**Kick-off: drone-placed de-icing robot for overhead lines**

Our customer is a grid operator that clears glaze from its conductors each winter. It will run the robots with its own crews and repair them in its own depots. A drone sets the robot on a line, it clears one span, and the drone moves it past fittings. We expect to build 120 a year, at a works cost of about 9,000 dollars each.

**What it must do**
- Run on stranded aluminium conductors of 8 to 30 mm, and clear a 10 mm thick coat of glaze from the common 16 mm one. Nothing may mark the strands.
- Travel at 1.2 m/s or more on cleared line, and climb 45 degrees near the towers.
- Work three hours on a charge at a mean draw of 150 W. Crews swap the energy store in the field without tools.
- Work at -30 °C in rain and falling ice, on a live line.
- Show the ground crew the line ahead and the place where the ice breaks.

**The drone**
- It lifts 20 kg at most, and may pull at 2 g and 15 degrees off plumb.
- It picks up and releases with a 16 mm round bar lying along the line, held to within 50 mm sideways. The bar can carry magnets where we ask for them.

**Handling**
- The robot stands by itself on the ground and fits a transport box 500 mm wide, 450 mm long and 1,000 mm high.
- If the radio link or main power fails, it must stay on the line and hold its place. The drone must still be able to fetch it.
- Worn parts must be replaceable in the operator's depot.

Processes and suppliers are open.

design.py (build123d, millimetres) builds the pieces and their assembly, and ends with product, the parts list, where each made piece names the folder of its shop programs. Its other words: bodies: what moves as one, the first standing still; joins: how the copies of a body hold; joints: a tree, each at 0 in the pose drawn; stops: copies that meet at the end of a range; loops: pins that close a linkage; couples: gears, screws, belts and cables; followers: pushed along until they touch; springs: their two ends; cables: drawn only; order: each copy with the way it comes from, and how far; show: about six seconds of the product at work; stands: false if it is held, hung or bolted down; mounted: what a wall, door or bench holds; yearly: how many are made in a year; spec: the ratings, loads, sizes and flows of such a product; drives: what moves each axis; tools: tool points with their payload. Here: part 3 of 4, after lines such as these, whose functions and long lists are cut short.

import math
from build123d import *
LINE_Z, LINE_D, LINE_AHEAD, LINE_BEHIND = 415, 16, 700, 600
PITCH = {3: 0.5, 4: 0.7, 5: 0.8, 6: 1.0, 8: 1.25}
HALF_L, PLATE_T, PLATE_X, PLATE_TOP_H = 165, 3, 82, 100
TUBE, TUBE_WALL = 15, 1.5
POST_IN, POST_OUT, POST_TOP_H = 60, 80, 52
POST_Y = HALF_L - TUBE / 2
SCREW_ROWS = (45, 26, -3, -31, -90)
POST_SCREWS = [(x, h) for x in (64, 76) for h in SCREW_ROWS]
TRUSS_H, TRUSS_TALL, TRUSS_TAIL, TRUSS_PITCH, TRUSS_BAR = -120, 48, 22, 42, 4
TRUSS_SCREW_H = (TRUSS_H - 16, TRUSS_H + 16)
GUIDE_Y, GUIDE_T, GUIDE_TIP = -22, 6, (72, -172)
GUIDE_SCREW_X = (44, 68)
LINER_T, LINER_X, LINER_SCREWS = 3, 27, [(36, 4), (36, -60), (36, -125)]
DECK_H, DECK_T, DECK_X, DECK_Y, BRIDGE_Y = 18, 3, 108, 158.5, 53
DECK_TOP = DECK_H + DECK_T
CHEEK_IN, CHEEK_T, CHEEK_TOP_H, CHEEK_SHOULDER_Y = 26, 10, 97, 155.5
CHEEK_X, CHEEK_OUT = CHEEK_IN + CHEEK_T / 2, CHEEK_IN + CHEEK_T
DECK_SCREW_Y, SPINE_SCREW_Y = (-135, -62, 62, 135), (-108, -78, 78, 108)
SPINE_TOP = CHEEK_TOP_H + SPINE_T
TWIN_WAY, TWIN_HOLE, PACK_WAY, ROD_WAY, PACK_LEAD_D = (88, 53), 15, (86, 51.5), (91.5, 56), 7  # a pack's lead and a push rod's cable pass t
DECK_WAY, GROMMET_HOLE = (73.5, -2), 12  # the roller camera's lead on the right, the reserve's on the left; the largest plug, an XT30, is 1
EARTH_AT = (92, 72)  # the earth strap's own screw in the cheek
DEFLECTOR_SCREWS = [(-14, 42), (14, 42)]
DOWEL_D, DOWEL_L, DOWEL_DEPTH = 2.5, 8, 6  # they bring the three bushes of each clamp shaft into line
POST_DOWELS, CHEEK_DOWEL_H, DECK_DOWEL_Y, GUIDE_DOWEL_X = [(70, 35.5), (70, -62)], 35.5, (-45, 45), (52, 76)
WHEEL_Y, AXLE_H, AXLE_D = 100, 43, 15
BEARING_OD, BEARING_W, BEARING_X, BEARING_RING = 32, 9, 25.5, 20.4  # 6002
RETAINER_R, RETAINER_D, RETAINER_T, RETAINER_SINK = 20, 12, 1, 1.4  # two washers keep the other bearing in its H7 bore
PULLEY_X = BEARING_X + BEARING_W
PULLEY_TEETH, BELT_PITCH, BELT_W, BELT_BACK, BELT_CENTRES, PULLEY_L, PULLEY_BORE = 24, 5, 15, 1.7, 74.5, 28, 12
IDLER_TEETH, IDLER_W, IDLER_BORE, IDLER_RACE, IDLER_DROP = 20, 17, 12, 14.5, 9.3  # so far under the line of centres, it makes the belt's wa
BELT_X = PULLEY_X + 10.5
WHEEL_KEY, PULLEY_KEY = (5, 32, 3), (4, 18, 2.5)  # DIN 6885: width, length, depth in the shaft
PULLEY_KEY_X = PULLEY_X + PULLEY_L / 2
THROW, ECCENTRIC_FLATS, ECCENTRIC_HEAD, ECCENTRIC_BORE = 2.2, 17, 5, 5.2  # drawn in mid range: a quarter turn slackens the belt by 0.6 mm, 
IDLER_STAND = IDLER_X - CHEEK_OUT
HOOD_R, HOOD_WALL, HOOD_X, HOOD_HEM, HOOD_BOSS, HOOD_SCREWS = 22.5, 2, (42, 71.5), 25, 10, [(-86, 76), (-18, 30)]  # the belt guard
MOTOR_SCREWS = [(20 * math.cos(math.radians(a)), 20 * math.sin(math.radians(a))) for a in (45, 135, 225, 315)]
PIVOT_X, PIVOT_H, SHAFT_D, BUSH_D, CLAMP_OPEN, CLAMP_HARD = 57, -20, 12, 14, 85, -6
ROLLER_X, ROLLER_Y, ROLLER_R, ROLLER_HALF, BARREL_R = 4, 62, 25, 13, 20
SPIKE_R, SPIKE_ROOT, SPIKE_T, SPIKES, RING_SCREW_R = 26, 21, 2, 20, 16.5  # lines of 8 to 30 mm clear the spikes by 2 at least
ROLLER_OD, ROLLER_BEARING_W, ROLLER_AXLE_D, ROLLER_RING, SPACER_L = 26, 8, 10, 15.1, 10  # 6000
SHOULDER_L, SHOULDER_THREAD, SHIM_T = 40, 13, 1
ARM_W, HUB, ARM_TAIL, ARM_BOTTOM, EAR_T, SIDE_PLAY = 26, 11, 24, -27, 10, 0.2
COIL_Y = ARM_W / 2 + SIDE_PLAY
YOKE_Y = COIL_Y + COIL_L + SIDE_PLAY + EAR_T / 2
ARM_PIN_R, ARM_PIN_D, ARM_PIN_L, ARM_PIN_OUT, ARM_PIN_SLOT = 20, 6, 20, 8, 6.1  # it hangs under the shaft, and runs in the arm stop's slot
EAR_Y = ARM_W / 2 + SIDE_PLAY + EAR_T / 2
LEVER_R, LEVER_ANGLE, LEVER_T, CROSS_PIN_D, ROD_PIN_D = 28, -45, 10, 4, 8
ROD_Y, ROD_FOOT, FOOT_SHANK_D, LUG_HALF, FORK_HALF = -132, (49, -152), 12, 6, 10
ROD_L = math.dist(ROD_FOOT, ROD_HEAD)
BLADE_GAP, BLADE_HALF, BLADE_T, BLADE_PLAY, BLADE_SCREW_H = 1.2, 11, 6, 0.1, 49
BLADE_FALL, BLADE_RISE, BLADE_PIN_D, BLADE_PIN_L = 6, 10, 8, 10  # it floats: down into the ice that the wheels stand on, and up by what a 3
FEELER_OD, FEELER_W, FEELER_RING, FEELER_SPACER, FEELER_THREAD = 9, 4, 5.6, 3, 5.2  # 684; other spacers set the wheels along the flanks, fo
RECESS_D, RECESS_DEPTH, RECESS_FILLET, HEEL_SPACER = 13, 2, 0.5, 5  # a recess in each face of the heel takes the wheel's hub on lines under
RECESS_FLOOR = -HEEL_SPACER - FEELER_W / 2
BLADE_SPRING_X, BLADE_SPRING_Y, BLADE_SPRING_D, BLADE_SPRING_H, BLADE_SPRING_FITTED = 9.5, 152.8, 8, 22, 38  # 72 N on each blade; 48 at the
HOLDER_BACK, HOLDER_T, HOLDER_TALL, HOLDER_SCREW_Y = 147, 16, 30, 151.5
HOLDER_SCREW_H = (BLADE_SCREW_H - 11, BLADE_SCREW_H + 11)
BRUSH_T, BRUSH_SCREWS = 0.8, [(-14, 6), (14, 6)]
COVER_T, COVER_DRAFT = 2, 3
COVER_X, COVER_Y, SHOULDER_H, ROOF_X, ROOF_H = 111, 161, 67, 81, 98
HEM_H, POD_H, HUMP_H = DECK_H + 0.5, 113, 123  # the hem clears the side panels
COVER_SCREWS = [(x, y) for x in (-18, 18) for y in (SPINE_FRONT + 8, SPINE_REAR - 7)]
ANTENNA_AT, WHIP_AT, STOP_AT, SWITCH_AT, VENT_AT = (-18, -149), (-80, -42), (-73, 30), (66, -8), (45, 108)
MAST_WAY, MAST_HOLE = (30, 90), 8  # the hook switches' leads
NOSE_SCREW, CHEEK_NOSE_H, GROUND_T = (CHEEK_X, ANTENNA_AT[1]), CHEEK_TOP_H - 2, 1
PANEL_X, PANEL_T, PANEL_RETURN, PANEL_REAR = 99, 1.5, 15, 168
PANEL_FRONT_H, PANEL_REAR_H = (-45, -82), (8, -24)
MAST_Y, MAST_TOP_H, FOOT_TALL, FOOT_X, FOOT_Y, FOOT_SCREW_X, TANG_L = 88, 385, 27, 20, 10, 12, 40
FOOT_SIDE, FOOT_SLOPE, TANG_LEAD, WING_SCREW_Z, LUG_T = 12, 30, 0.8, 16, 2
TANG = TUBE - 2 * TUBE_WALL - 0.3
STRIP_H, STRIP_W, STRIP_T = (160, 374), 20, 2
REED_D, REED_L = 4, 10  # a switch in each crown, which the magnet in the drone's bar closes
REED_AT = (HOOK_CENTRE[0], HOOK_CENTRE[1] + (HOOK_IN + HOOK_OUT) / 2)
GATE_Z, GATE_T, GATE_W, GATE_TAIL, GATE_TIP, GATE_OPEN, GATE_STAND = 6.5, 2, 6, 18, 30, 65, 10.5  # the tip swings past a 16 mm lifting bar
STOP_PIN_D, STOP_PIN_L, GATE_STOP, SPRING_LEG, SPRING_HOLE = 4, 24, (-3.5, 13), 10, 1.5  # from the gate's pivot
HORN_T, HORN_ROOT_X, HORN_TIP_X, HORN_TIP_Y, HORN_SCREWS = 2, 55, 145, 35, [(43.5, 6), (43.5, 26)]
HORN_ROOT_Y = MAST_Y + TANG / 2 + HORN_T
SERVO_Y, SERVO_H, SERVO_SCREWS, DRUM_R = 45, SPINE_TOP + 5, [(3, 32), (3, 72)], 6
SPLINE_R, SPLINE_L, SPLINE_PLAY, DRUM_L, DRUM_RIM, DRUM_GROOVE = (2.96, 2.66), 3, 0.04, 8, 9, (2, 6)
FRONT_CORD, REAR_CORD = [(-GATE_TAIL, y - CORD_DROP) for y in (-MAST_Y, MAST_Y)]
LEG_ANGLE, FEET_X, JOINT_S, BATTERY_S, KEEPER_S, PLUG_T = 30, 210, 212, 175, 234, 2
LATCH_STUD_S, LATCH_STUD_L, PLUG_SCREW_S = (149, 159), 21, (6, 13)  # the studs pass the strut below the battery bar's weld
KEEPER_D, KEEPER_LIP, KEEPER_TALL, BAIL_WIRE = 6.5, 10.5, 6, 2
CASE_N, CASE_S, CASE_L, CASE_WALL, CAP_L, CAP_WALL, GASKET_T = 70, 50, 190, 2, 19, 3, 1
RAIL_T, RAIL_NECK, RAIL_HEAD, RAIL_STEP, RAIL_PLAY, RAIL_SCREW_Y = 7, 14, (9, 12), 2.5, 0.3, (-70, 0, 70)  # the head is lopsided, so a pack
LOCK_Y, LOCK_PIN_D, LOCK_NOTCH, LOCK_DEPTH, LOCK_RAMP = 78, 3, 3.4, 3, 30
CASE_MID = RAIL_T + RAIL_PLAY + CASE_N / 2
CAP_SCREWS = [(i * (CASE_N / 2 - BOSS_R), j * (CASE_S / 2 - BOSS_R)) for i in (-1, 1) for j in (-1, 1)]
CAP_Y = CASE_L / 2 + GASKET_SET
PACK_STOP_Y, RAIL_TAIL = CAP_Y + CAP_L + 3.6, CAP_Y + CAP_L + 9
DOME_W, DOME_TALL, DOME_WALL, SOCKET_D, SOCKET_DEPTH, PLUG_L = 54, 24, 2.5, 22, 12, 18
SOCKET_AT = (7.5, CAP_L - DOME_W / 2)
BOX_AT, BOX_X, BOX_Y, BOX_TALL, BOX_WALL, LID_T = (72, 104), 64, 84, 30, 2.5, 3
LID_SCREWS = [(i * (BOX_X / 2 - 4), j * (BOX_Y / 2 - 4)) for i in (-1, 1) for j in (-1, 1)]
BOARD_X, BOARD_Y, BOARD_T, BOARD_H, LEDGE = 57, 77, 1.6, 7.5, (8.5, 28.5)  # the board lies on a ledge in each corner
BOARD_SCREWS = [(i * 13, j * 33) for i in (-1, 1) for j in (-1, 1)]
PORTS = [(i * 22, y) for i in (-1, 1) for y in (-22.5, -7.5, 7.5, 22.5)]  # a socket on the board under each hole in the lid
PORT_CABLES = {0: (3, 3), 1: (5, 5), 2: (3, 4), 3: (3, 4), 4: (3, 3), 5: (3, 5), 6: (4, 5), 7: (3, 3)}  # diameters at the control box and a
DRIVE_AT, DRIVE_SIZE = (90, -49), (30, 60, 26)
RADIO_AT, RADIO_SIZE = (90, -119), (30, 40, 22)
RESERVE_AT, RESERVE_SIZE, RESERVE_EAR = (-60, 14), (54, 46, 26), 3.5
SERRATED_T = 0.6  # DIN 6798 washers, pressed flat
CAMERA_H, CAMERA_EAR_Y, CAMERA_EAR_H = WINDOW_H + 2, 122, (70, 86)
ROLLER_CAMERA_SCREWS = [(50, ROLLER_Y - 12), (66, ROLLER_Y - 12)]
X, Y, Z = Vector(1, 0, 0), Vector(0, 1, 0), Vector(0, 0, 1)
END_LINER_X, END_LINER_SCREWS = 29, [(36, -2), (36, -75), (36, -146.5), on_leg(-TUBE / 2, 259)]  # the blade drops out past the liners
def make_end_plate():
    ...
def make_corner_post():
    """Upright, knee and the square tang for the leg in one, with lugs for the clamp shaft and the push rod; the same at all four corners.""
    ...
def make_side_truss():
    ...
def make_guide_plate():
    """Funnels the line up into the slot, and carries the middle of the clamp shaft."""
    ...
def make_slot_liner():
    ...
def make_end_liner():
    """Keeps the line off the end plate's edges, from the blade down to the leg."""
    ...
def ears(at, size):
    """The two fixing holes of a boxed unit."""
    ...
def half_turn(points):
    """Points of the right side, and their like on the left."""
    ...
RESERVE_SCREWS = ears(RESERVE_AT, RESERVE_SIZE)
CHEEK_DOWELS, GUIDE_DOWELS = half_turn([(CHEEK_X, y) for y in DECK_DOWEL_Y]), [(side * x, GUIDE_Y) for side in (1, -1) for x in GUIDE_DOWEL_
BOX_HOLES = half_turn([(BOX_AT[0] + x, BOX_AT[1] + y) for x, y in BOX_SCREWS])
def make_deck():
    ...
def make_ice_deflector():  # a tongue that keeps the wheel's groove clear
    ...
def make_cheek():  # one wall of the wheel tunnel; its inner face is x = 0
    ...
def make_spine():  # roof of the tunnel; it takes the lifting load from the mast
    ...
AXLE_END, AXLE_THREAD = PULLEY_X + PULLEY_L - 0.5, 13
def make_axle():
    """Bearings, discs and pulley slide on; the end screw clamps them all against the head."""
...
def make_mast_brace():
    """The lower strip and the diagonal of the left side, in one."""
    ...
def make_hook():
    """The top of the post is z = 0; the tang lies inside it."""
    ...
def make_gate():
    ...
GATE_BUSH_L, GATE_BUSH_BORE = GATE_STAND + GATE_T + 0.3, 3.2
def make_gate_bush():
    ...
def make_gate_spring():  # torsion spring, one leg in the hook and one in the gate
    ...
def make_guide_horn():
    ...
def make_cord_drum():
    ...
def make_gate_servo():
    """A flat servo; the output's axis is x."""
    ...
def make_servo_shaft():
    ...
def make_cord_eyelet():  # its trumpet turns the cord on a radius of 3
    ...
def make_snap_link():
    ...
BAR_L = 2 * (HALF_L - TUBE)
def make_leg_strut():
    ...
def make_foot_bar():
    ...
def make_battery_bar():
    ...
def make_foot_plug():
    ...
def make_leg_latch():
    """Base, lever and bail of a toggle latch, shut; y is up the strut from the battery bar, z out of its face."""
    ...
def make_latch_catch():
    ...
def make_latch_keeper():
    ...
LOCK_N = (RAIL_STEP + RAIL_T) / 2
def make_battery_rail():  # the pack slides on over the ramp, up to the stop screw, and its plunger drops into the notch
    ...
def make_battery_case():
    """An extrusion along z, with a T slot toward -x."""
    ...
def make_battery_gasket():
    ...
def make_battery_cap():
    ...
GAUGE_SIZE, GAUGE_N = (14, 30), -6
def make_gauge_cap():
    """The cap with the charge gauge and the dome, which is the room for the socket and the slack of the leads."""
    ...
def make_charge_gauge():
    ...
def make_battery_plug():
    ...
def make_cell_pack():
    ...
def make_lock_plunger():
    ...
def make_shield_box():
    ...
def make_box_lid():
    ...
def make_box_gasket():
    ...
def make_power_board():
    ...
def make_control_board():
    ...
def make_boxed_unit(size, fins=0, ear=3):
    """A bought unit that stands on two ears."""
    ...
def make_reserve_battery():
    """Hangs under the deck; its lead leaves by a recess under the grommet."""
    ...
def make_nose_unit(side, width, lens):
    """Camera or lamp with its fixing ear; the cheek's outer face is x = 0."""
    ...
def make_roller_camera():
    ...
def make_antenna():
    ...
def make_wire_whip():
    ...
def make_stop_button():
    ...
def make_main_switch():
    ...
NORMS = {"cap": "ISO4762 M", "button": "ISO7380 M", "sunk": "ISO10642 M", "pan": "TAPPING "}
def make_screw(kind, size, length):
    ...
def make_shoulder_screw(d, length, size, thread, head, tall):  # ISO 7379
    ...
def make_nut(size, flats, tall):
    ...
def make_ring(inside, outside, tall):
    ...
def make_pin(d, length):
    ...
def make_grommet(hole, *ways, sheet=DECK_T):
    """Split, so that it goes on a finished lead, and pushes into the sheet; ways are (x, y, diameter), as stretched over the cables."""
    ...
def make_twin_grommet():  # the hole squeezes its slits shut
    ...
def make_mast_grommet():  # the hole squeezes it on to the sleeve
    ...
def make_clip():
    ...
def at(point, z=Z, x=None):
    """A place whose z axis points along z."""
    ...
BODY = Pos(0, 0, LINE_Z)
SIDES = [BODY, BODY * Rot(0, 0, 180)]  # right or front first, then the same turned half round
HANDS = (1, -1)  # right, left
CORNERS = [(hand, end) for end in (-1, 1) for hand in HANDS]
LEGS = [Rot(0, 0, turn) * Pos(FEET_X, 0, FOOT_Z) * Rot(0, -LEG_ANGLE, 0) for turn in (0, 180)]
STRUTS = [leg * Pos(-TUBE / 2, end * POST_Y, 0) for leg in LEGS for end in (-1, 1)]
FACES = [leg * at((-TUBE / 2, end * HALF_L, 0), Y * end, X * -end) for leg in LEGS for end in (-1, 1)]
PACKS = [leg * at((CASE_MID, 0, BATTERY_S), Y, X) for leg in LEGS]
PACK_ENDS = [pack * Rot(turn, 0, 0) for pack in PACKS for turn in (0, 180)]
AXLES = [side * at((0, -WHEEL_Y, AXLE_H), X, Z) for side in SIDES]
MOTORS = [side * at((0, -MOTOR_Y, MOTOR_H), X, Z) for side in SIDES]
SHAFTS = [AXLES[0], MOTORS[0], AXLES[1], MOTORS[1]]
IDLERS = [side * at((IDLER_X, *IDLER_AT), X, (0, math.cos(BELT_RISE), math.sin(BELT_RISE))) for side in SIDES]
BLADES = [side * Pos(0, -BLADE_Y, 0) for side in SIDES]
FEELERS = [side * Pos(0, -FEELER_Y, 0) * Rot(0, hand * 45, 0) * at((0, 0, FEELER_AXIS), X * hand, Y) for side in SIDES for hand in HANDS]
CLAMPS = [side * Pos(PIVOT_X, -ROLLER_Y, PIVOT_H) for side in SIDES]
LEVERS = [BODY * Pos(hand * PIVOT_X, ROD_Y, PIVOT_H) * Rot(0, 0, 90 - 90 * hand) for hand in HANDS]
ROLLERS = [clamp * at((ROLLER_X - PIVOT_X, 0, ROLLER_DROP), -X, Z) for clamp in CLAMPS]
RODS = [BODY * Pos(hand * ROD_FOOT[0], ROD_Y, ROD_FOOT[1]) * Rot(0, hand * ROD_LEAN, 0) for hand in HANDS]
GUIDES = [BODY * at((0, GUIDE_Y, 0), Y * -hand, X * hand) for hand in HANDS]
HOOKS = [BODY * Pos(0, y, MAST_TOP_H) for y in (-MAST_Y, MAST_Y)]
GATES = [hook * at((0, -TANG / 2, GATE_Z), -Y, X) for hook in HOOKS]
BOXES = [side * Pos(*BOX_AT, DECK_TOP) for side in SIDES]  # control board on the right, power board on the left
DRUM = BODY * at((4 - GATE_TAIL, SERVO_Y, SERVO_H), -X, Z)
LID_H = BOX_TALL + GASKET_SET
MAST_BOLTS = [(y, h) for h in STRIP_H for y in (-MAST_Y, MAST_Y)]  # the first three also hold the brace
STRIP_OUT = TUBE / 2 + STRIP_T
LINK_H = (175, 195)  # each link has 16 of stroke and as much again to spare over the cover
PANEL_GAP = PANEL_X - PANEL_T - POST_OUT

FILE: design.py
ON_COVER = {  # x, y, height of the seat, and what the nut clamps
    "Antenna": (*ANTENNA_AT, ROOF_H + COVER_T + GROUND_T, COVER_T + GROUND_T), "Wire whip": (*WHIP_AT, POD_H + COVER_T, COVER_T),
    "Stop button": (*STOP_AT, POD_H + COVER_T, COVER_T), "Main switch": (*SWITCH_AT, POD_H + COVER_T, COVER_T),
}
DOWEL_SINK = 0.5
RETAINERS = [axle * at((0, side * RETAINER_R, RETAINER_SINK - CHEEK_OUT), -Z) for axle in AXLES for side in (-1, 1)]


def in_lids(d):
    """The holes of both lids that a cable of this diameter passes."""
    return [box * Pos(*PORTS[k], LID_H) for side, box in enumerate(BOXES) for k, sizes in PORT_CABLES.items() if sizes[side] == d]


PLACES = {
    "Line": [BODY * at((0, -LINE_AHEAD, 0), Y)],
    "End plate": [side * at((0, -HALF_L, 0), -Y, X) for side in SIDES],
    "Corner post": [BODY * Pos(0, end * POST_Y, 0) * Rot(0, 0, 90 - 90 * hand) for hand, end in CORNERS],
    "Post screw": [side * at((hand * x, -HALF_L - PLATE_T, h), -Y) for side in SIDES for hand in HANDS for x, h in POST_SCREWS],
    "Cheek screw": [side * at((hand * CHEEK_X, -HALF_L - PLATE_T, h), -Y) for side in SIDES for hand in HANDS for h in SCREW_ROWS[:2]],
    "Post dowel": [side * at((hand * x, DOWEL_SINK - HALF_L - PLATE_T, h), Y) for side in SIDES for hand in HANDS for x, h in POST_DOWELS],
    "Cheek dowel": [side * at((hand * CHEEK_X, DOWEL_SINK - HALF_L - PLATE_T, CHEEK_DOWEL_H), Y) for side in SIDES for hand in HANDS],
    "Deck dowel": [BODY * Pos(x, y, DECK_H + DOWEL_SINK) for x, y in CHEEK_DOWELS],
    "Guide dowel": [BODY * at((x, y, DECK_TOP - DOWEL_SINK), -Z) for x, y in GUIDE_DOWELS],
    "Side truss": [BODY * at((x, 0, TRUSS_H), X, Y) for x in (POST_OUT, -POST_OUT - PLATE_T)],
    "Truss screw": [BODY * at((hand * (POST_OUT + PLATE_T), y, h), X * hand) for hand in HANDS for y in (-POST_Y, GUIDE_Y, POST_Y) for h in TRUSS_SCREW_H],
    "Guide plate": GUIDES,
    "Guide screw": [BODY * Pos(hand * x, GUIDE_Y, DECK_TOP) for hand in HANDS for x in GUIDE_SCREW_X],
    "Slot liner": [guide * Pos(0, 0, GUIDE_T / 2) for guide in GUIDES],
    "Liner screw": [guide * Pos(x, h, GUIDE_T / 2 + LINER_T) for guide in GUIDES for x, h in LINER_SCREWS],
    "End liner": [side * at((0, -HALF_L - PLATE_T - LINER_T / 2, 0), Y * -hand, X * hand) for side in SIDES for hand in HANDS],
    "End liner screw": [side * at((hand * x, -HALF_L - PLATE_T - LINER_T, h), -Y) for side in SIDES for hand in HANDS for x, h in END_LINER_SCREWS],
    "Deck": [BODY * Pos(0, 0, DECK_H)],
    "Twin grommet": [side * Pos(*TWIN_WAY, DECK_H) for side in SIDES],
    "Deck screw": [BODY * at((hand * CHEEK_X, y, DECK_H), -Z) for hand in HANDS for y in DECK_SCREW_Y],
    "Ice deflector": [side * Pos(0, 0, DECK_H - LINER_T) for side in SIDES],
    "Deflector screw": [BODY * at((x, y, DECK_H - LINER_T), -Z) for x, y in half_turn(DEFLECTOR_SCREWS)],
    "Cheek": [side * Pos(CHEEK_IN, 0, 0) for side in SIDES],
    "Spine": [BODY * Pos(0, 0, CHEEK_TOP_H)],
    "Spine screw": [BODY * Pos(hand * CHEEK_X, y, SPINE_TOP) for hand in HANDS for y in SPINE_SCREW_Y],
    "Axle": AXLES,
    "Wheel key": [axle * Pos(AXLE_D / 2 - WHEEL_KEY[2], 0, 0) for axle in AXLES],
    "Wheel disc": [axle * Rot(turn, 0, 0) for axle in AXLES for turn in (180, 0)],
    "Tread": AXLES,
    "Axle bearing inner": [axle * Pos(0, 0, z) for axle in AXLES for z in (-PULLEY_X, BEARING_X)],
    "Bearing washer": RETAINERS,
    "Bearing screw": [place * Pos(0, 0, RETAINER_T) for place in RETAINERS],
    "Drive motor": [motor * Pos(0, 0, CHEEK_IN) for motor in MOTORS],
    "Motor screw": [motor * Pos(u, v, CHEEK_OUT) for motor in MOTORS for u, v in MOTOR_SCREWS],
    "Pulley key": [shaft * Pos(PULLEY_BORE / 2 - PULLEY_KEY[2], 0, PULLEY_KEY_X) for shaft in SHAFTS],
    "Pulley": [axle * Pos(0, 0, PULLEY_X) for axle in AXLES],
    "Motor pulley": [motor * Pos(0, 0, PULLEY_X) for motor in MOTORS],
    "Pulley washer": [shaft * Pos(0, 0, PULLEY_X + PULLEY_L) for shaft in SHAFTS],
    "Pulley screw": [shaft * Pos(0, 0, PULLEY_X + PULLEY_L + 1.2) for shaft in SHAFTS],
    "Belt": [side * Pos(BELT_X, 0, 0) for side in SIDES],
    "Idler": IDLERS,
    "Idler race": IDLERS,
    "Idler spacer": [idler * Pos(0, 0, -IDLER_STAND) for idler in IDLERS],
    "Eccentric": [idler * Pos(0, 0, IDLER_W) for idler in IDLERS],
    "Idler screw": [idler * Pos(-THROW, 0, IDLER_W + ECCENTRIC_HEAD) for idler in IDLERS],
    "Belt guard": SIDES,
    "Belt guard screw": [side * at((CHEEK_OUT + HOOD_BOSS, y, h), X) for side in SIDES for y, h in HOOD_SCREWS],
    "Front clamp shaft": [BODY * at((PIVOT_X, 0, PIVOT_H), Y, Z)],
    "Rear clamp shaft": [BODY * at((-PIVOT_X, 0, PIVOT_H), Y, Z)],
    "Post bush": [BODY * at((hand * PIVOT_X, end * (HALF_L - TUBE), PIVOT_H), Y * -end) for hand, end in CORNERS],
    "Guide bush": [guide * Pos(PIVOT_X, PIVOT_H, GUIDE_T / 2) for guide in GUIDES],
    "Clamp lever": LEVERS,
    "Spring yoke": [clamp * Pos(0, -YOKE_Y, 0) for clamp in CLAMPS],
    "Arm stop": [clamp * Pos(0, EAR_Y, 0) for clamp in CLAMPS],
    "Cross pin": [place * Pos(0, y, -HUB) for lever, clamp in zip(LEVERS, CLAMPS) for place, y in ((lever * Rot(0, 90, 0), 0), (clamp, -YOKE_Y), (clamp, EAR_Y))],
    "Clamp arm": CLAMPS,
    "Arm bush": [clamp * at((0, 0.5 - ARM_W / 2, 0), -Y) for clamp in CLAMPS],
    "Arm pin": [clamp * at((0, ARM_W / 2 + ARM_PIN_OUT - ARM_PIN_L, -ARM_PIN_R), Y) for clamp in CLAMPS],
    "Clamp spring": CLAMPS,
    "Spring sleeve": [clamp * at((0, -COIL_Y, 0), -Y) for clamp in CLAMPS],
    "Roller": ROLLERS,
    "Roller tyre": ROLLERS,
    "Spike ring": [roller * Rot(turn, 0, 0) * Pos(0, 0, ROLLER_HALF) for roller in ROLLERS for turn in (0, 180)],
    "Ring screw": [roller * Rot(turn, 0, 0) * Pos(x, y, ROLLER_HALF + SPIKE_T) for roller in ROLLERS for turn in (0, 180) for x, y in RING_SCREWS],
    "Roller bearing inner": [roller * Rot(turn, 0, 0) * Pos(0, 0, SPACER_L / 2) for roller in ROLLERS for turn in (0, 180)],
    "Roller spacer": [roller * Pos(0, 0, z) for roller in ROLLERS for z in (-SPACER_L / 2, -ROLLER_HALF - SPACER_L)],
    "Roller shim": [roller * Pos(0, 0, ROLLER_HALF) for roller in ROLLERS],
    "Roller axle": [roller * Pos(0, 0, ROLLER_HALF + SHIM_T) for roller in ROLLERS],
    "Push rod case": RODS,
    "Push rod": [place * Pos(0, 0, ROD_L) for place in RODS],
    "Rod foot pin": [BODY * at((hand * ROD_FOOT[0], TUBE - HALF_L, ROD_FOOT[1]), Y) for hand in HANDS],
    "Rod head pin": [place * at((0, -FORK_HALF, ROD_L), Y) for place in RODS],
    "Foot clip": [BODY * at((hand * ROD_FOOT[0], TUBE - HALF_L + FOOT_CLIP + 0.05, ROD_FOOT[1]), Y, Z) for hand in HANDS],
    "Head clip": [place * at((0, HEAD_CLIP - FORK_HALF + 0.05, ROD_L), Y, -Z) for place in RODS],
    "Blade": BLADES,
    "Feeler wheel": FEELERS,
    "Feeler bearing inner": [feeler * Pos(0, 0, -FEELER_W / 2) for feeler in FEELERS],
    "Heel spacer": [feeler * Pos(0, 0, RECESS_FLOOR) for feeler in FEELERS],
    "Feeler spacer": [feeler * Pos(0, 0, FEELER_W / 2) for feeler in FEELERS],
    "Feeler screw": [feeler * Pos(0, 0, FEELER_W / 2 + FEELER_SPACER) for feeler in FEELERS],
    "Blade spring": [side * Pos(hand * BLADE_SPRING_X, -BLADE_SPRING_Y, BLADE_SPRING_H) for side in SIDES for hand in HANDS],
    "Blade screw": [blade * at((0, -BLADE_PLAY, BLADE_SCREW_H), -Y) for blade in BLADES],
    "Bonding brush": [BODY],
    "Brush screw": [BODY * at((x, y, DECK_H - BRUSH_T), -Z) for x, y in BRUSH_SCREWS],
    "Blade holder": [side * Pos(0, -HOLDER_BACK, BLADE_SCREW_H) for side in SIDES],
    "Holder screw": [side * at((CHEEK_OUT, end * HOLDER_SCREW_Y, h), X) for side in SIDES for end in (-1, 1) for h in HOLDER_SCREW_H],
    "Cover": [BODY],
    "Cover washer": [BODY * Pos(x, y, SPINE_TOP + COVER_T) for x, y in COVER_SCREWS],
    "Cover screw": [BODY * Pos(x, y, SPINE_TOP + COVER_T + 0.5) for x, y in COVER_SCREWS],
    "Antenna plate": [BODY * Pos(0, 0, ROOF_H + COVER_T)],
    "Nose spacer": [BODY * Pos(*NOSE_SCREW, CHEEK_NOSE_H)],
    "Nose screw": [BODY * Pos(*NOSE_SCREW, ROOF_H + COVER_T + GROUND_T)],
    "Vent plug": [BODY * Pos(*VENT_AT, POD_H + COVER_T)],
    "Right panel": [BODY * at((PANEL_X, 0, 0), -X, -Y)],
    "Left panel": [BODY * at((-PANEL_X, 0, 0), X, Y)],
    "Panel spacer": [BODY * at((hand * POST_OUT, y, h), X * hand) for hand in HANDS for y, h in PANEL_SCREWS],
    "Panel screw": [BODY * at((hand * PANEL_X, y, h), X * hand) for hand in HANDS for y, h in PANEL_SCREWS],
    "Lever guard": [BODY * Pos(hand * POST_OUT, -POST_Y, GUARD_H) * Rot(0, 90 - 90 * hand, 0) for hand in HANDS],
    "Guard screw": [BODY * at((hand * (POST_OUT + GUARD_BASE), -POST_Y, h), X * hand) for hand in HANDS for h in PANEL_REAR_H],
    "Mast foot": [BODY * Pos(0, -MAST_Y, SPINE_TOP), BODY * Pos(0, MAST_Y, HUMP_H)],
    "Mast pedestal": [BODY * Pos(0, MAST_Y, SPINE_TOP)],
    "Tether lug": [BODY * at((0, -MAST_Y - FOOT_Y, SPINE_TOP + WING_SCREW_Z), -Y, X)],
    "Wing screw": [BODY * at((0, -MAST_Y - FOOT_Y - LUG_T, SPINE_TOP + WING_SCREW_Z), -Y, X + Z)],
    "Foot washer": [BODY * at((hand * FOOT_SCREW_X, -MAST_Y, CHEEK_TOP_H), -Z) for hand in HANDS],
    "Front foot screw": [BODY * at((hand * FOOT_SCREW_X, -MAST_Y, CHEEK_TOP_H - SERRATED_T), -Z) for hand in HANDS],
    "Earth washer": [SIDES[1] * at((CHEEK_OUT, *EARTH_AT), X)],
    "Earth screw": [SIDES[1] * at((CHEEK_OUT + SERRATED_T, *EARTH_AT), X)],
    "Rear foot screw": [BODY * at((hand * FOOT_SCREW_X, MAST_Y, CHEEK_TOP_H), -Z) for hand in HANDS],
    "Front mast post": [BODY * Pos(0, -MAST_Y, FRONT_POST_H)],
    "Rear mast post": [BODY * Pos(0, MAST_Y, REAR_POST_H)],
    "Mast strip": [BODY * at((TUBE / 2, 0, h), X, Y) for h in STRIP_H],
    "Mast brace": [BODY * at((-STRIP_OUT, 0, STRIP_H[0]), X, Y)],
    "Mast bolt": [BODY * at((STRIP_OUT, y, h), X) for y, h in MAST_BOLTS],
    "Mast nut": [BODY * at((-STRIP_OUT, y, h), -X) for y, h in MAST_BOLTS[:3]] + [BODY * at((-TUBE / 2, *MAST_BOLTS[3]), -X)],
    "Hook": HOOKS,
    "Hook switch": [hook * at((REED_AT[0], TANG / 2 - REED_L, REED_AT[1]), Y) for hook in HOOKS],
    "Mast grommet": [BODY * Pos(*MAST_WAY, HUMP_H)],
    "Gate bush": GATES,
    "Gate spring": GATES,
    "Gate": [gate * Pos(0, 0, GATE_STAND + 0.1) for gate in GATES],
    "Gate washer": [gate * Pos(0, 0, GATE_BUSH_L) for gate in GATES],
    "Gate screw": [gate * Pos(0, 0, GATE_BUSH_L + 0.5) for gate in GATES],
    "Gate stop": [gate * Pos(*GATE_STOP, GATE_BUSH_L + 0.5 - STOP_PIN_L) for gate in GATES],
    "Guide horn": [BODY * at((HORN_TIP_X, 0, MAST_TOP_H), -X, -Y)],
    "Horn screw": [BODY * at((x, end * HORN_ROOT_Y, MAST_TOP_H + z), Y * end) for end in (-1, 1) for x, z in HORN_SCREWS],
    "Snap link": [BODY * Pos(*cord, h) for cord, h in zip((FRONT_CORD, REAR_CORD), LINK_H)],
    "Cord eyelet": [BODY * Pos(*FRONT_CORD, CHEEK_TOP_H), BODY * Pos(*REAR_CORD, HUMP_H)],
    "Gate servo": [BODY * Pos(0, SERVO_Y, SERVO_H)],
    "Servo screw": [BODY * Pos(x, y, SPINE_TOP + 2) for x, y in SERVO_SCREWS],
    "Cord drum": [DRUM],
    "Drum screw": [DRUM * Pos(0, 0, DRUM_L)],
    "Leg strut": [strut * Pos(0, 0, PLUG_T) for strut in STRUTS],
    "Foot bar": [leg * at((-TUBE / 2, -BAR_L / 2, PLUG_T + TUBE / 2), Y, X) * Rot(0, 0, 180) for leg in LEGS],
    "Battery bar": [leg * at((-TUBE / 2, -BAR_L / 2, BATTERY_S), Y, X) for leg in LEGS],
    "Foot plug": STRUTS,
    "Plug screw": [strut * at((TUBE / 2, 0, s), X) for strut in STRUTS for s in PLUG_SCREW_S],
    "Leg latch": [face * Pos(0, BATTERY_S, 0) for face in FACES],
    "Latch nut": [face * at((0, s, -TUBE), -Z) for face in FACES for s in LATCH_STUD_S],
    "Latch keeper": [face * Pos(0, KEEPER_S, 0) for face in FACES],
    "Keeper screw": [face * Pos(0, KEEPER_S, KEEPER_TALL) for face in FACES],
    "Battery rail": [pack * Pos(-CASE_MID, 0, 0) for pack in PACKS],
    "Rail screw": [leg * at((-TUBE_WALL, y, BATTERY_S), -X) for leg in LEGS for y in RAIL_SCREW_Y],
    "Pack stop": [pack * at((RAIL_T - CASE_MID, 0, -PACK_STOP_Y), X) for pack in PACKS],
    "Battery case": PACKS,
    "Cell pack": PACKS,
    "Battery gasket": [end * Pos(0, 0, (CASE_L / 2 + CAP_Y - GASKET_T) / 2) for end in PACK_ENDS],
    "Gauge cap": [end * Pos(0, 0, CAP_Y) for end in PACK_ENDS[::2]],
    "Battery cap": [end * Pos(0, 0, CAP_Y) for end in PACK_ENDS[1::2]],
    "Cap screw": [end * Pos(x, y, CAP_Y + CAP_L) for end in PACK_ENDS for x, y in CAP_SCREWS],
    "Charge gauge": [pack * Pos(GAUGE_N, 0, CAP_Y + CAP_L - 1.5) for pack in PACKS],

    "Battery plug": [pack * at((SOCKET_AT[0], -CASE_S / 2 - DOME_TALL, CAP_Y + SOCKET_AT[1]), -Y) for pack in PACKS],
    "Lock plunger": [pack * at((LOCK_N - CASE_MID, CASE_S / 2, LOCK_Y), Y, X) for pack in PACKS],
    "Shield box": BOXES,
    "Box screw": [BODY * at((x, y, DECK_H), -Z) for x, y in BOX_HOLES],
    "Control board": [BOXES[0] * Pos(0, 0, BOARD_H)],
    "Power board": [BOXES[1] * Pos(0, 0, BOARD_H)],
    "Board screw": [box * Pos(x, y, BOARD_H + BOARD_T) for box in BOXES for x, y in BOARD_SCREWS],
    "Box gasket": [box * Pos(0, 0, (BOX_TALL + LID_H - GASKET_T) / 2) for box in BOXES],
    "Box lid": [box * Pos(0, 0, LID_H) for box in BOXES],
    "Lid screw": [box * Pos(x, y, LID_H + LID_T) for box in BOXES for x, y in LID_SCREWS],
    "Small grommet": [*in_lids(3), *[BODY * Pos(*way, DECK_H) for way in half_turn([DECK_WAY])]],
    "Medium grommet": in_lids(4),
    "Large grommet": in_lids(5),
    "Servo drive": [side * Pos(*DRIVE_AT, DECK_TOP) for side in SIDES],
    "Video radio": [SIDES[0] * Pos(*RADIO_AT, DECK_TOP)],
    "Contactor": [SIDES[1] * Pos(*RADIO_AT, DECK_TOP)],
    "Unit screw": [BODY * Pos(x, y, DECK_TOP + 3) for x, y in half_turn(ears(DRIVE_AT, DRIVE_SIZE) + ears(RADIO_AT, RADIO_SIZE))],
    "Reserve battery": [BODY * at((*RESERVE_AT, DECK_H), -Z, X)],
    "Reserve screw": [BODY * at((x, y, DECK_H - RESERVE_EAR), -Z) for x, y in RESERVE_SCREWS],
    "Front camera": [BODY * Pos(CHEEK_OUT, 0, CAMERA_H)],
    "Lamp": [BODY * Pos(-CHEEK_OUT, 0, CAMERA_H)],
    "Ear screw": [BODY * at((hand * (CHEEK_OUT + 3), -CAMERA_EAR_Y, h), X * hand) for hand in HANDS for h in CAMERA_EAR_H],
    "Roller camera": [BODY * Pos(0, 0, DECK_H)],
    "Camera screw": [BODY * Pos(x, y, DECK_TOP) for x, y in ROLLER_CAMERA_SCREWS],
    **{name: [BODY * Pos(x, y, h)] for name, (x, y, h, _) in ON_COVER.items()},
    **{name + " nut": [BODY * at((x, y, h - grip), -Z)] for name, (x, y, h, grip) in ON_COVER.items()},
}
for second, first in (("Axle bearing outer", "Axle bearing inner"), ("Roller bearing outer", "Roller bearing inner"), ("Feeler bearing outer", "Feeler bearing inner"),
                      ("Motor shaft", "Drive motor"), ("Servo shaft", "Cord drum"), ("Latch catch", "Leg latch")):
    PLACES[second] = PLACES[first]

SCREWS = {  # stainless A2; every machine screw goes in with medium threadlocker
    "Post screw": ("button", 3, 10), "Cheek screw": ("button", 3, 10), "Truss screw": ("button", 3, 10), "Guide screw": ("cap", 3, 10), "Liner screw": ("button", 3, 8), "End liner screw": ("button", 3, 6),
    "Deck screw": ("button", 4, 10), "Deflector screw": ("button", 3, 6), "Spine screw": ("sunk", 4, 16), "Motor screw": ("cap", 5, 20), "Pulley screw": ("button", 5, 12),
    "Idler screw": ("button", 5, 40), "Ring screw": ("button", 3, 8), "Feeler screw": ("button", 4, 16), "Holder screw": ("sunk", 4, 16), "Cover screw": ("button", 3, 8),
    "Panel screw": ("button", 3, 25), "Guard screw": ("button", 3, 10), "Front foot screw": ("cap", 5, 16), "Rear foot screw": ("cap", 5, 35), "Mast bolt": ("button", 4, 25),
    "Bearing screw": ("button", 4, 8), "Gate screw": ("button", 3, 20), "Horn screw": ("button", 3, 8), "Servo screw": ("button", 3, 8), "Drum screw": ("button", 3, 10),
    "Plug screw": ("pan", 2.2, 9.5), "Pack stop": ("cap", 4, 6), "Keeper screw": ("button", 3, 16), "Rail screw": ("button", 4, 8), "Cap screw": ("button", 3, 25),
    "Board screw": ("button", 3, 5), "Box screw": ("button", 3, 6), "Lid screw": ("button", 3, 8), "Unit screw": ("button", 3, 6), "Ear screw": ("button", 3, 10), "Camera screw": ("cap", 3, 8),
    "Belt guard screw": ("button", 3, 16), "Earth screw": ("button", 4, 8), "Brush screw": ("button", 3, 5), "Reserve screw": ("button", 3, 6), "Nose screw": ("button", 3, 12),
}


def copies(name, piece=None):
    """The piece at each of its places; a screw is made from its size."""
    piece = piece or make_screw(*SCREWS[name])
    return [place * piece for place in PLACES[name]]


if __name__ == "__main__":
    assembly = Compound(children=[
        *copies("Line", make_pin(LINE_D, LINE_AHEAD + LINE_BEHIND)),  # Line
        *copies("End plate", make_end_plate()),  # End plate
        *copies("Corner post", make_corner_post()),  # Corner post
        *copies("Post screw"),  # Post screw
        *copies("Cheek screw"),  # Cheek screw
        *copies("Post dowel", make_pin(DOWEL_D, DOWEL_L)),  # Post dowel
        *copies("Cheek dowel", make_pin(DOWEL_D, DOWEL_L)),  # Cheek dowel
        *copies("Deck dowel", make_pin(DOWEL_D, DOWEL_L)),  # Deck dowel
        *copies("Guide dowel", make_pin(DOWEL_D, DOWEL_L)),  # Guide dowel
        *copies("Side truss", make_side_truss()),  # Side truss
        *copies("Truss screw"),  # Truss screw
        *copies("Guide plate", make_guide_plate()),  # Guide plate
        *copies("Guide screw"),  # Guide screw
        *copies("Slot liner", make_slot_liner()),  # Slot liner
        *copies("Liner screw"),  # Liner screw
        *copies("End liner", make_end_liner()),  # End liner
        *copies("End liner screw"),  # End liner screw
        *copies("Deck", make_deck()),  # Deck
        *copies("Twin grommet", make_twin_grommet()),  # Twin grommet
        *copies("Deck screw"),  # Deck screw
        *copies("Ice deflector", make_ice_deflector()),  # Ice deflector
        *copies("Deflector screw"),  # Deflector screw
        *copies("Cheek", make_cheek()),  # Cheek
        *copies("Spine", make_spine()),  # Spine
        *copies("Spine screw"),  # Spine screw
        *copies("Axle", make_axle()),  # Axle
        *copies("Wheel key", make_key(WHEEL_KEY)),  # Wheel key
        *copies("Wheel disc", make_wheel_disc()),  # Wheel disc
        *copies("Tread", make_tread()),  # Tread
        *copies("Axle bearing inner", make_ring(AXLE_D, BEARING_RING, BEARING_W)),  # Axle bearing inner
        *copies("Bearing washer", make_ring(4.3, RETAINER_D, RETAINER_T)),  # Bearing washer
        *copies("Bearing screw"),  # Bearing screw
        *copies("Drive motor", make_drive_motor()),  # Drive motor
        *copies("Motor screw"),  # Motor screw
        *copies("Pulley key", make_key(PULLEY_KEY)),  # Pulley key
        *copies("Pulley", make_pulley(False)),  # Pulley
        *copies("Motor pulley", make_pulley(True)),  # Motor pulley
        *copies("Pulley washer", make_ring(5.3, 15, 1.2)),  # Pulley washer
        *copies("Pulley screw"),  # Pulley screw
        *copies("Belt", make_belt()),  # Belt
        *copies("Idler", make_idler()),  # Idler
        *copies("Idler race", make_ring(IDLER_BORE, IDLER_RACE, IDLER_W)),  # Idler race
        *copies("Idler spacer", make_ring(IDLER_BORE + 0.1, 15, IDLER_STAND)),  # Idler spacer
        *copies("Eccentric", make_eccentric()),  # Eccentric
        *copies("Idler screw"),  # Idler screw
        *copies("Belt guard", make_belt_guard()),  # Belt guard
        *copies("Belt guard screw"),  # Belt guard screw
        *copies("Front clamp shaft", make_front_clamp_shaft()),  # Front clamp shaft
        *copies("Rear clamp shaft", make_rear_clamp_shaft()),  # Rear clamp shaft
        *copies("Post bush", make_bush(14, 20)),  # Post bush
        *copies("Guide bush", make_bush(GUIDE_T, 20)),  # Guide bush
        *copies("Clamp lever", make_clamp_lever()),  # Clamp lever
        *copies("Spring yoke", make_spring_yoke()),  # Spring yoke
        *copies("Arm stop", make_arm_stop()),  # Arm stop
        *copies("Cross pin", make_pin(CROSS_PIN_D, 2 * HUB)),  # Cross pin
        *copies("Clamp arm", make_clamp_arm()),  # Clamp arm
        *copies("Arm bush", make_bush(ARM_W - 1)),  # Arm bush
        *copies("Arm pin", make_pin(ARM_PIN_D, ARM_PIN_L)),  # Arm pin
        *copies("Clamp spring", make_clamp_spring()),  # Clamp spring
        *copies("Spring sleeve", make_spring_sleeve()),  # Spring sleeve
        *copies("Roller", make_roller()),  # Roller
        *copies("Roller tyre", make_roller_tyre()),  # Roller tyre
        *copies("Spike ring", make_spike_ring()),  # Spike ring
        *copies("Ring screw"),  # Ring screw
        *copies("Roller bearing inner", make_ring(ROLLER_AXLE_D, ROLLER_RING, ROLLER_BEARING_W)),  # Roller bearing inner
        *copies("Roller spacer", make_roller_spacer()),  # Roller spacer
        *copies("Roller shim", make_ring(ROLLER_AXLE_D + 0.1, 14, SHIM_T)),  # Roller shim
        *copies("Roller axle", make_shoulder_screw(ROLLER_AXLE_D, SHOULDER_L, 8, SHOULDER_THREAD, 16, 7)),  # Roller axle
        *copies("Push rod case", make_push_rod_case()),  # Push rod case
        *copies("Push rod", make_push_rod()),  # Push rod
        *copies("Rod foot pin", make_rod_foot_pin()),  # Rod foot pin
        *copies("Rod head pin", make_rod_head_pin()),  # Rod head pin
        *copies("Foot clip", make_clip()),  # Foot clip
        *copies("Head clip", make_clip()),  # Head clip
        *copies("Blade", make_blade()),  # Blade
        *copies("Feeler wheel", make_feeler_wheel()),  # Feeler wheel
        *copies("Feeler bearing inner", make_ring(4, FEELER_RING, FEELER_W)),  # Feeler bearing inner
        *copies("Heel spacer", make_ring(4.1, FEELER_RING - 0.1, HEEL_SPACER)),  # Heel spacer
        *copies("Feeler spacer", make_ring(4.1, FEELER_RING - 0.1, FEELER_SPACER)),  # Feeler spacer
        *copies("Feeler screw"),  # Feeler screw
        *copies("Blade spring", make_ring(BLADE_SPRING_D - 2.2, BLADE_SPRING_D, BLADE_SPRING_FITTED)),  # Blade spring
        *copies("Bonding brush", make_bonding_brush()),  # Bonding brush
        *copies("Brush screw"),  # Brush screw
        *copies("Blade screw", make_shoulder_screw(BLADE_PIN_D, BLADE_PIN_L, 6, 11, 13, 5.5)),  # Blade screw
        *copies("Blade holder", make_blade_holder()),  # Blade holder
        *copies("Holder screw"),  # Holder screw
        *copies("Cover", make_cover()),  # Cover
        *copies("Cover washer", make_ring(3.2, 7, 0.5)),  # Cover washer
        *copies("Cover screw"),  # Cover screw
        *copies("Antenna plate", make_antenna_plate()),  # Antenna plate
        *copies("Nose spacer", make_ring(3.2, 6, ROOF_H - CHEEK_NOSE_H)),  # Nose spacer
        *copies("Nose screw"),  # Nose screw
        *copies("Vent plug", make_vent_plug()),  # Vent plug
        *copies("Right panel", make_right_panel()),  # Right panel
        *copies("Left panel", make_left_panel()),  # Left panel
        *copies("Panel spacer", make_ring(3.2, 6, PANEL_GAP)),  # Panel spacer
        *copies("Panel screw"),  # Panel screw
        *copies("Lever guard", make_lever_guard()),  # Lever guard
        *copies("Guard screw"),  # Guard screw
        *copies("Mast foot", make_mast_foot()),  # Mast foot
        *copies("Mast pedestal", make_mast_pedestal()),  # Mast pedestal
        *copies("Tether lug", make_tether_lug()),  # Tether lug
        *copies("Wing screw", make_wing_screw()),  # Wing screw
        *copies("Foot washer", make_ring(5.3, 10, SERRATED_T)),  # Foot washer
        *copies("Front foot screw"),  # Front foot screw
        *copies("Earth washer", make_ring(4.3, 8, SERRATED_T)),  # Earth washer
        *copies("Earth screw"),  # Earth screw
        *copies("Rear foot screw"),  # Rear foot screw
        *copies("Front mast post", make_front_mast_post()),  # Front mast post
        *copies("Rear mast post", make_rear_mast_post()),  # Rear mast post
        *copies("Mast strip", make_mast_strip()),  # Mast strip
        *copies("Mast brace", make_mast_brace()),  # Mast brace
        *copies("Mast bolt"),  # Mast bolt
        *copies("Mast nut", make_nut(4, 7, 5)),  # Mast nut
        *copies("Hook", make_hook()),  # Hook
        *copies("Hook switch", make_pin(REED_D, REED_L)),  # Hook switch
        *copies("Mast grommet", make_mast_grommet()),  # Mast grommet
        *copies("Gate bush", make_gate_bush()),  # Gate bush
        *copies("Gate spring", make_gate_spring()),  # Gate spring
        *copies("Gate", make_gate()),  # Gate
        *copies("Gate washer", make_ring(3.2, 7, 0.5)),  # Gate washer
        *copies("Gate screw"),  # Gate screw
        *copies("Gate stop", make_pin(STOP_PIN_D, STOP_PIN_L)),  # Gate stop
        *copies("Guide horn", make_guide_horn()),  # Guide horn
        *copies("Horn screw"),  # Horn screw
        *copies("Snap link", make_snap_link()),  # Snap link
        *copies("Cord eyelet", make_cord_eyelet()),  # Cord eyelet
        *copies("Gate servo", make_gate_servo()),  # Gate servo
        *copies("Servo screw"),  # Servo screw
        *copies("Cord drum", make_cord_drum()),  # Cord drum
        *copies("Drum screw"),  # Drum screw
        *copies("Leg strut", make_leg_strut()),  # Leg strut
        *copies("Foot bar", make_foot_bar()),  # Foot bar
        *copies("Battery bar", make_battery_bar()),  # Battery bar
        *copies("Foot plug", make_foot_plug()),  # Foot plug
        *copies("Plug screw"),  # Plug screw
        *copies("Leg latch", make_leg_latch()),  # Leg latch
        *copies("Latch nut", make_nut(3, 5.5, 4)),  # Latch nut
        *copies("Latch keeper", make_latch_keeper()),  # Latch keeper
        *copies("Keeper screw"),  # Keeper screw
        *copies("Battery rail", make_battery_rail()),  # Battery rail
        *copies("Rail screw"),  # Rail screw
        *copies("Pack stop"),  # Pack stop
        *copies("Battery case", make_battery_case()),  # Battery case
        *copies("Cell pack", make_cell_pack()),  # Cell pack
        *copies("Battery gasket", make_battery_gasket()),  # Battery gasket
        *copies("Gauge cap", make_gauge_cap()),  # Gauge cap
        *copies("Battery cap", make_battery_cap()),  # Battery cap
        *copies("Cap screw"),  # Cap screw
        *copies("Charge gauge", make_charge_gauge()),  # Charge gauge
        *copies("Battery plug", make_battery_plug()),  # Battery plug
        *copies("Lock plunger", make_lock_plunger()),  # Lock plunger
        *copies("Shield box", make_shield_box()),  # Shield box
        *copies("Box screw"),  # Box screw
        *copies("Control board", make_control_board()),  # Control board
        *copies("Power board", make_power_board()),  # Power board
        *copies("Board screw"),  # Board screw
        *copies("Box gasket", make_box_gasket()),  # Box gasket
        *copies("Box lid", make_box_lid()),  # Box lid
        *copies("Lid screw"),  # Lid screw
        *copies("Small grommet", make_grommet(GROMMET_HOLE, (0, 0, 3))),  # Small grommet
        *copies("Medium grommet", make_grommet(GROMMET_HOLE, (0, 0, 4))),  # Medium grommet
        *copies("Large grommet", make_grommet(GROMMET_HOLE, (0, 0, 5))),  # Large grommet
        *copies("Servo drive", make_boxed_unit(DRIVE_SIZE, 5)),  # Servo drive
        *copies("Video radio", make_boxed_unit(RADIO_SIZE, 4)),  # Video radio
        *copies("Contactor", make_boxed_unit(RADIO_SIZE)),  # Contactor
        *copies("Unit screw"),  # Unit screw
        *copies("Reserve battery", make_reserve_battery()),  # Reserve battery
        *copies("Reserve screw"),  # Reserve screw
        *copies("Front camera", make_nose_unit(1, 36, 26)),  # Front camera
        *copies("Lamp", make_nose_unit(-1, 38, 0)),  # Lamp
        *copies("Ear screw"),  # Ear screw
        *copies("Roller camera", make_roller_camera()),  # Roller camera
        *copies("Camera screw"),  # Camera screw
        *copies("Antenna", make_antenna()),  # Antenna
        *copies("Wire whip", make_wire_whip()),  # Wire whip
        *copies("Stop button", make_stop_button()),  # Stop button
        *copies("Main switch", make_main_switch()),  # Main switch
        *copies("Antenna nut", make_nut(6.3, 8, 2)),  # Antenna nut
        *copies("Wire whip nut", make_nut(6.3, 8, 2)),  # Wire whip nut
        *copies("Stop button nut", make_nut(16, 19, 3)),  # Stop button nut
        *copies("Main switch nut", make_nut(6, 8, 2)),  # Main switch nut
        *copies("Axle bearing outer", make_ring(BEARING_RING + 0.1, BEARING_OD, BEARING_W)),  # Axle bearing outer
        *copies("Roller bearing outer", make_ring(ROLLER_RING + 0.1, ROLLER_OD, ROLLER_BEARING_W)),  # Roller bearing outer
        *copies("Feeler bearing outer", make_ring(FEELER_RING + 0.1, FEELER_OD, FEELER_W)),  # Feeler bearing outer
        *copies("Motor shaft", make_motor_shaft()),  # Motor shaft
        *copies("Servo shaft", make_servo_shaft()),  # Servo shaft
        *copies("Latch catch", make_latch_catch()),  # Latch catch
    ])


# ======================================================================== the product


def of(name, *numbers):
    """The copies of a piece: those numbered, or all."""
    return [f"{name}-{k}" for k in numbers or range(1, len(PLACES[name]) + 1)]


def share(k, *names):
    """The first (k = 0) or second half of the copies of each piece."""
    return [copy for name in names for copy in of(name)[k * len(PLACES[name]) // 2:(k + 1) * len(PLACES[name]) // 2]]


def place_of(copy):
    name, _, k = copy.rpartition("-")
    return PLACES[name][int(k) - 1]


def point(copy, *local):
    return list((place_of(copy) * Pos(*local or (0, 0, 0))).position)


def way_of(copy, local=Z):
    return [round(v, 6) + 0 for v in Vector(point(copy, *local)) - Vector(point(copy))]


def put(names, way=None, travel=30):
    """One step; way is the side that it comes from."""
    names = [names] if isinstance(names, str) else names
    return {"put": names, "from": list(way), "travel": travel} if way else {"put": names}


def fit(names, travel=None, local=Z):
    """Steps that bring each copy in along its own axis; screws of one direction go in together."""
    ways = {}
    for copy in of(names) if isinstance(names, str) else names:
        ways.setdefault(tuple(way_of(copy, local)), []).append(copy)
    return [put(batch, way, travel or SCREWS[batch[0].rpartition("-")[0]][2] + 1) for way, batch in ways.items()]


def group(name, steps):
    return {"group": name, "steps": steps}


def hinge(name, on, copy, axis=Z, **more):
    return {"name": name, "type": "hinge", "on": on, "moves": name, "at": point(copy), "axis": way_of(copy, axis), **more}


def female(size, mouth, end):
    return {"male": False, "d": size, "pitch": PITCH[size], "from": list(mouth), "to": list(end)}


def male(d, pitch, length, start=(0, 0, 0)):
    return [{"male": True, "d": d, "pitch": pitch, "from": list(start), "to": [*start[:2], start[2] - length]}]


def nut(d, pitch, tall):
    return [{"male": False, "d": d, "pitch": pitch, "from": [0, 0, 0], "to": [0, 0, tall]}]


def bought(name, grams, material="stainless steel 304", finish=None, **more):
    return {"bought": name, "grams": grams, "material": material, "finish": finish or material, **more}


AL, AL_HARD, AL_SHEET, AL_TUBE, STEEL = "aluminium 6061-T6", "aluminium 7075-T6", "aluminium 5052-H32", "aluminium 6063-T6", "stainless steel 303"
BLACK, BRIGHT, DARK, ORANGE = "black anodised", "aluminium", "black plastic", "#f26a26 paint"
MADE = {
    **dict.fromkeys(["End plate", "Corner post", "Side truss", "Guide plate", "Deck", "Cheek", "Spine", "Mast pedestal", "Mast strip", "Mast brace", "Tether lug"], (AL, BLACK)),
    **dict.fromkeys(["Wheel disc", "Roller", "Blade holder", "Shield box", "Box lid", "Cord drum"], (AL, BRIGHT)),
    **dict.fromkeys(["Clamp lever", "Spring yoke", "Arm stop", "Clamp arm"], (AL_HARD, BRIGHT)),
    **dict.fromkeys(["Mast foot", "Hook", "Gate"], (AL_HARD, BLACK)),
    **dict.fromkeys(["Front mast post", "Rear mast post", "Battery rail"], (AL_TUBE, BLACK)),
    **dict.fromkeys(["Leg strut", "Foot bar", "Battery bar"], (AL, BLACK)),  # 6061 keeps twice the strength of 6063 beside a weld
    **dict.fromkeys(["Axle", "Roller spacer", "Rod head pin", "Gate bush", "Feeler wheel", "Eccentric"], (STEEL, "stainless steel")),
    **dict.fromkeys(["Rod foot pin", "Spike ring", "Blade"], ("stainless steel 420", "stainless steel")),
    **dict.fromkeys(["Front clamp shaft", "Rear clamp shaft"], ("alloy steel 42CrMo4", "chrome")),  # bought quenched and tempered
    **dict.fromkeys(["Slot liner", "End liner", "Ice deflector", "Spring sleeve"], ("acetal (POM)", DARK)),
    **dict.fromkeys(["Lever guard", "Foot plug", "Battery cap", "Gauge cap", "Belt guard"], ("PA12", DARK)),
    **dict.fromkeys(["Battery gasket", "Box gasket"], ("silicone", "black rubber")),
    **dict.fromkeys(["Right panel", "Left panel"], (AL_SHEET, ORANGE)),
    **dict.fromkeys(["Power board", "Control board"], ("FR4", "green plastic")),
    "Guide horn": (AL_SHEET, BLACK), "Antenna plate": (AL_SHEET, BRIGHT), "Battery case": (AL_TUBE, BRIGHT), "Cover": ("ASA", "#a4a9ad plastic"),
    "Tread": ("TPU", "black rubber"),  # cast polyurethane tube of 90 Shore A
    "Roller tyre": ("TPU", "black rubber"),  # cast polyether polyurethane tube of 95 Shore A, which stays elastic at -40 C
}
MOTOR = "brushless servo gearmotor 24 V 200 W 3000 rpm, planetary 7:1, with Hall sensors, encoder and spring brake 1 N m"
PUSH_ROD = "linear actuator 24 V 24 W, 1200 N, 40 mm stroke, self-locking, with potentiometer and limit switches, IP66"
IDLER = "HTD 5M idler pulley, 20 teeth, 15 wide, no flanges, on two sealed ball bearings, bore 12"
SERVO, LATCH = "waterproof flat servo 5 V 5 W, 0.8 N m", "toggle latch with two M3 studs, safety catch and mushroom keeper"
BOUGHT = {
    **{name: {"bought": f"{NORMS[kind]}{size}x{length}", "finish": "stainless steel"} for name, (kind, size, length) in SCREWS.items()},
    "Line": bought("overhead conductor, 16 mm", 700, AL, BRIGHT),
    "Drive motor": bought(MOTOR, 1250, finish="dark grey paint", threads=[female(5, (u, v, 0), (u, v, -12)) for u, v in MOTOR_SCREWS]),
    "Motor shaft": bought(MOTOR, 55, threads=[female(5, (0, 0, AXLE_END - CHEEK_IN), (0, 0, AXLE_END - CHEEK_IN - 13))]),
    "Pulley": bought("HTD 5M timing pulley, 24 teeth, 15 wide, no flanges, bore 12 with keyway", 54, AL, BRIGHT),
    "Motor pulley": bought("HTD 5M timing pulley, 24 teeth, 15 wide, two flanges, bore 12 with keyway", 60, AL, BRIGHT),
    "Belt": bought("HTD timing belt 270-5M-15", 16, "TPU", "black rubber"),
    "Idler": bought(IDLER, 22, AL, BRIGHT), "Idler race": bought(IDLER, 8), "Idler spacer": bought("spacer sleeve 12.1x15x8", 4),
    "Wheel key": bought("DIN 6885 A key 5x5x32", 6), "Pulley key": bought("DIN 6885 A key 4x4x18", 2),
    "Pulley washer": bought("ISO 7093 large washer M5", 1.5), "Bearing washer": bought("ISO 7093 large washer M4", 0.8),
    "Axle bearing inner": {"bought": "BEARING 6002"}, "Axle bearing outer": {"bought": "BEARING 6002"},  # stainless, 2RS, clearance C3, grease for -40 C
    "Roller bearing inner": {"bought": "BEARING 6000"}, "Roller bearing outer": {"bought": "BEARING 6000"},  # likewise
    "Feeler bearing inner": {"bought": "BEARING 684"}, "Feeler bearing outer": {"bought": "BEARING 684"},
    "Heel spacer": bought("spacer sleeve 4.1x5.5x5", 0.4), "Feeler spacer": bought("spacer sleeve 4.1x5.5x3", 0.3),
    "Post bush": bought("polymer flanged bush 12x14x15", 1, "acetal (POM)", "grey plastic"),
    "Guide bush": bought("polymer flanged bush 12x14x7", 1, "acetal (POM)", "grey plastic"),
    "Arm bush": bought("polymer plain bush 12x14x25", 1, "acetal (POM)", "grey plastic"),
    "Cross pin": bought("ISO 8748 heavy coiled spring pin 4x22", 1.6, "stainless spring steel 301", "stainless steel"),
    "Gate stop": bought("ISO 8748 heavy coiled spring pin 4x24", 1.8, "stainless spring steel 301", "stainless steel"),
    **{f"{name} dowel": bought("ISO 8750 coiled spring pin 2.5x8", 0.2, "stainless spring steel 301", "blackened steel") for name in ("Post", "Cheek", "Deck", "Guide")},
    "Twin grommet": bought("split rubber grommet for a 15 mm hole in 3 mm sheet, two cables", 1.1, "rubber EPDM", "black rubber"),
    **{f"{size} grommet": bought(f"split sealing rubber grommet for a 12 mm hole in 3 mm sheet, cable {d} mm", 0.8, "rubber EPDM", "black rubber") for size, d in (("Small", 3), ("Medium", 4), ("Large", 5))},
    "Clamp spring": bought("torsion spring 6 x 54, 5.5 coils, left hand, axial legs, oil-tempered chrome-silicon wire, wound 62 degrees past its free angle", 195, "spring steel", "black paint"),
    "Arm pin": {"bought": f"ISO2338 {ARM_PIN_D}x{ARM_PIN_L}", "finish": "stainless steel"},
    "Blade spring": bought("compression spring 1.1 x 8, 20 coils, 2 N/mm, free length 56", 3.6, "stainless spring steel 301", "stainless steel"),
    "Blade screw": bought("ISO 7379 shoulder screw 8x10 M6", 11, threads=male(6, PITCH[6], 11, (0, 0, -BLADE_PIN_L))),
    "Roller shim": bought("DIN 988 shim washer 10x14x1", 0.6),
    "Roller axle": bought("ISO 7379 shoulder screw 10x40 M8", 39, threads=male(8, PITCH[8], SHOULDER_THREAD, (0, 0, -SHOULDER_L))),
    "Push rod case": bought(PUSH_ROD, 430, AL, BRIGHT), "Push rod": bought(PUSH_ROD, 80),
    "Foot clip": {"bought": "DIN6799 6"}, "Head clip": {"bought": "DIN6799 6"},
    "Bonding brush": bought("earthing strip brush of stainless wire 0.05", 5, flexible=True),
    "Nose spacer": bought("spacer sleeve 3.2x6x3", 0.2, AL, BRIGHT), "Vent plug": bought("push-in vent plug for a 4 mm hole", 0.2, "rubber EPDM", "black rubber"),
    "Wing screw": bought("DIN 316 wing screw M4x10", 3.5, threads=male(4, PITCH[4], 10)), "Latch nut": {"bought": "ISO10511 M3", "finish": "stainless steel"},
    "Panel spacer": bought("spacer sleeve 3.2x6x17.5", 1, AL, BLACK), "Cord eyelet": bought("polished trumpet cord guide 3.5x6", 2),
    "Mast nut": {"bought": "ISO10511 M4", "finish": "stainless steel"}, "Gate washer": {"bought": "ISO7089 M3"}, "Cover washer": {"bought": "ISO7089 M3"},
    "Gate spring": bought("torsion spring 1.2 x 12.2, 6.75 coils, right hand, wound 60 degrees past its free angle", 2.4, "stainless spring steel 301", "stainless steel"),
    "Hook switch": bought("potted reed switch 4 x 10, normally open, 30 V 0.1 A", 1, "PBT-GF30", DARK),
    "Mast grommet": bought("split sealing rubber grommet for an 8 mm hole in 2 mm sheet, cable 3 mm", 0.3, "rubber EPDM", "black rubber"),
    "Foot washer": bought("DIN 6798 A serrated washer M5", 0.3), "Earth washer": bought("DIN 6798 A serrated washer M4", 0.2),

    "Snap link": bought("wire snap link with swivel", 2),  # it joins the two lengths of its cord and moves with them
    "Gate servo": bought(SERVO, 28, AL, DARK), "Servo shaft": bought(SERVO, 2, threads=[female(3, (0, 0, 3), (0, 0, -3.5))]),
    "Leg latch": bought(LATCH, 21, threads=[thread for s in LATCH_STUD_S for thread in male(3, PITCH[3], LATCH_STUD_L, (0, s - BATTERY_S, 0))]),
    "Latch catch": bought(LATCH, 2, AL, "#7a2c34 paint"), "Latch keeper": bought(LATCH, 2),
    "Cell pack": bought("Li-ion battery pack 6S3P 21700, 21.6 V 12 Ah, with protection board, thermistor, 20 A fuse and heater film held at 15 C", 1400, "PC", "blue plastic"),
    "Charge gauge": bought("LED battery gauge 6S 0.1 W", 3, "PC", "grey plastic"),
    "Battery plug": bought("sealed battery connector 2-pole 30 A, keyed bayonet, socket for a 22 mm hole with low plug", 30, "PA6", DARK),  # only the socket is potted in the cap; the plug pulls off
    "Lock plunger": bought("indexing plunger M6 with pull ring, pin 3, stroke 3.5", 5, threads=male(6, PITCH[6], 12)),
    "Reserve battery": bought("potted rechargeable Li-ion reserve battery 6S, 21.6 V 0.85 Ah, 5 A at -40 C, with protection board, thermistor and fuse", 130, "PC", DARK),
    "Servo drive": bought("potted brushless servo drive 24 V 15 A, 30 A peak, CAN, with brake output, loss 4 W", 110, AL, DARK),
    "Video radio": bought("potted video and control radio 12 V 5 W, two camera inputs", 60, AL, BRIGHT),
    "Contactor": bought("sealed two-pole DC contactor 2 x 30 A, coil 24 V 2 W", 70, "PBT-GF30", DARK),
    "Front camera": bought("sealed camera 12 V 1 W", 55, AL, "#30343a plastic"),
    "Roller camera": bought("sealed wide-angle camera 12 V 1 W", 35, AL, DARK, threads=[female(3, (x, y, 0), (x, y, -7)) for x, y in ROLLER_CAMERA_SCREWS]),
    "Lamp": bought("sealed LED work lamp 12 V 3 W", 50, AL, "#8f9cab plastic"),
    "Antenna": bought("whip antenna, SMA bulkhead", 12, "ABS", "white plastic", threads=male(6.3, 0.7, COVER_T + 7)),
    "Wire whip": bought("wire whip antenna, SMA bulkhead", 5, threads=male(6.3, 0.7, COVER_T + 7)),
    **dict.fromkeys(["Antenna nut", "Wire whip nut"], bought("SMA nut 1/4-36", 0.4, "brass C360", "brass", threads=nut(6.3, 0.7, 2))),
    "Stop button": bought("latching stop button 16 mm, 24 V 3 A, IP67", 22, "PA6", DARK, threads=male(16, 1, 20)),
    "Stop button nut": bought("panel nut M16x1", 3, "brass C360", "brass", threads=nut(16, 1, 3)),
    "Main switch": bought("sealed toggle switch 24 V 3 A", 6, "PA6", DARK, threads=male(6, 0.75, 14)),
    "Main switch nut": bought("panel nut M6x0.75", 0.4, "brass C360", "brass", threads=nut(6, 0.75, 2)),
}

bodies, joints, loops, couples, followers, stops, springs, drives, joins = {}, [], [], [], [], [], [], [], []
ROD_HARD, ROD_OPEN = [math.dist(ROD_FOOT, (PIVOT_X + LEVER_R * math.cos(a), PIVOT_H + LEVER_R * math.sin(a))) - ROD_L
                      for a in (math.radians(LEVER_ANGLE + CLAMP_HARD), math.radians(LEVER_ANGLE + CLAMP_OPEN))]
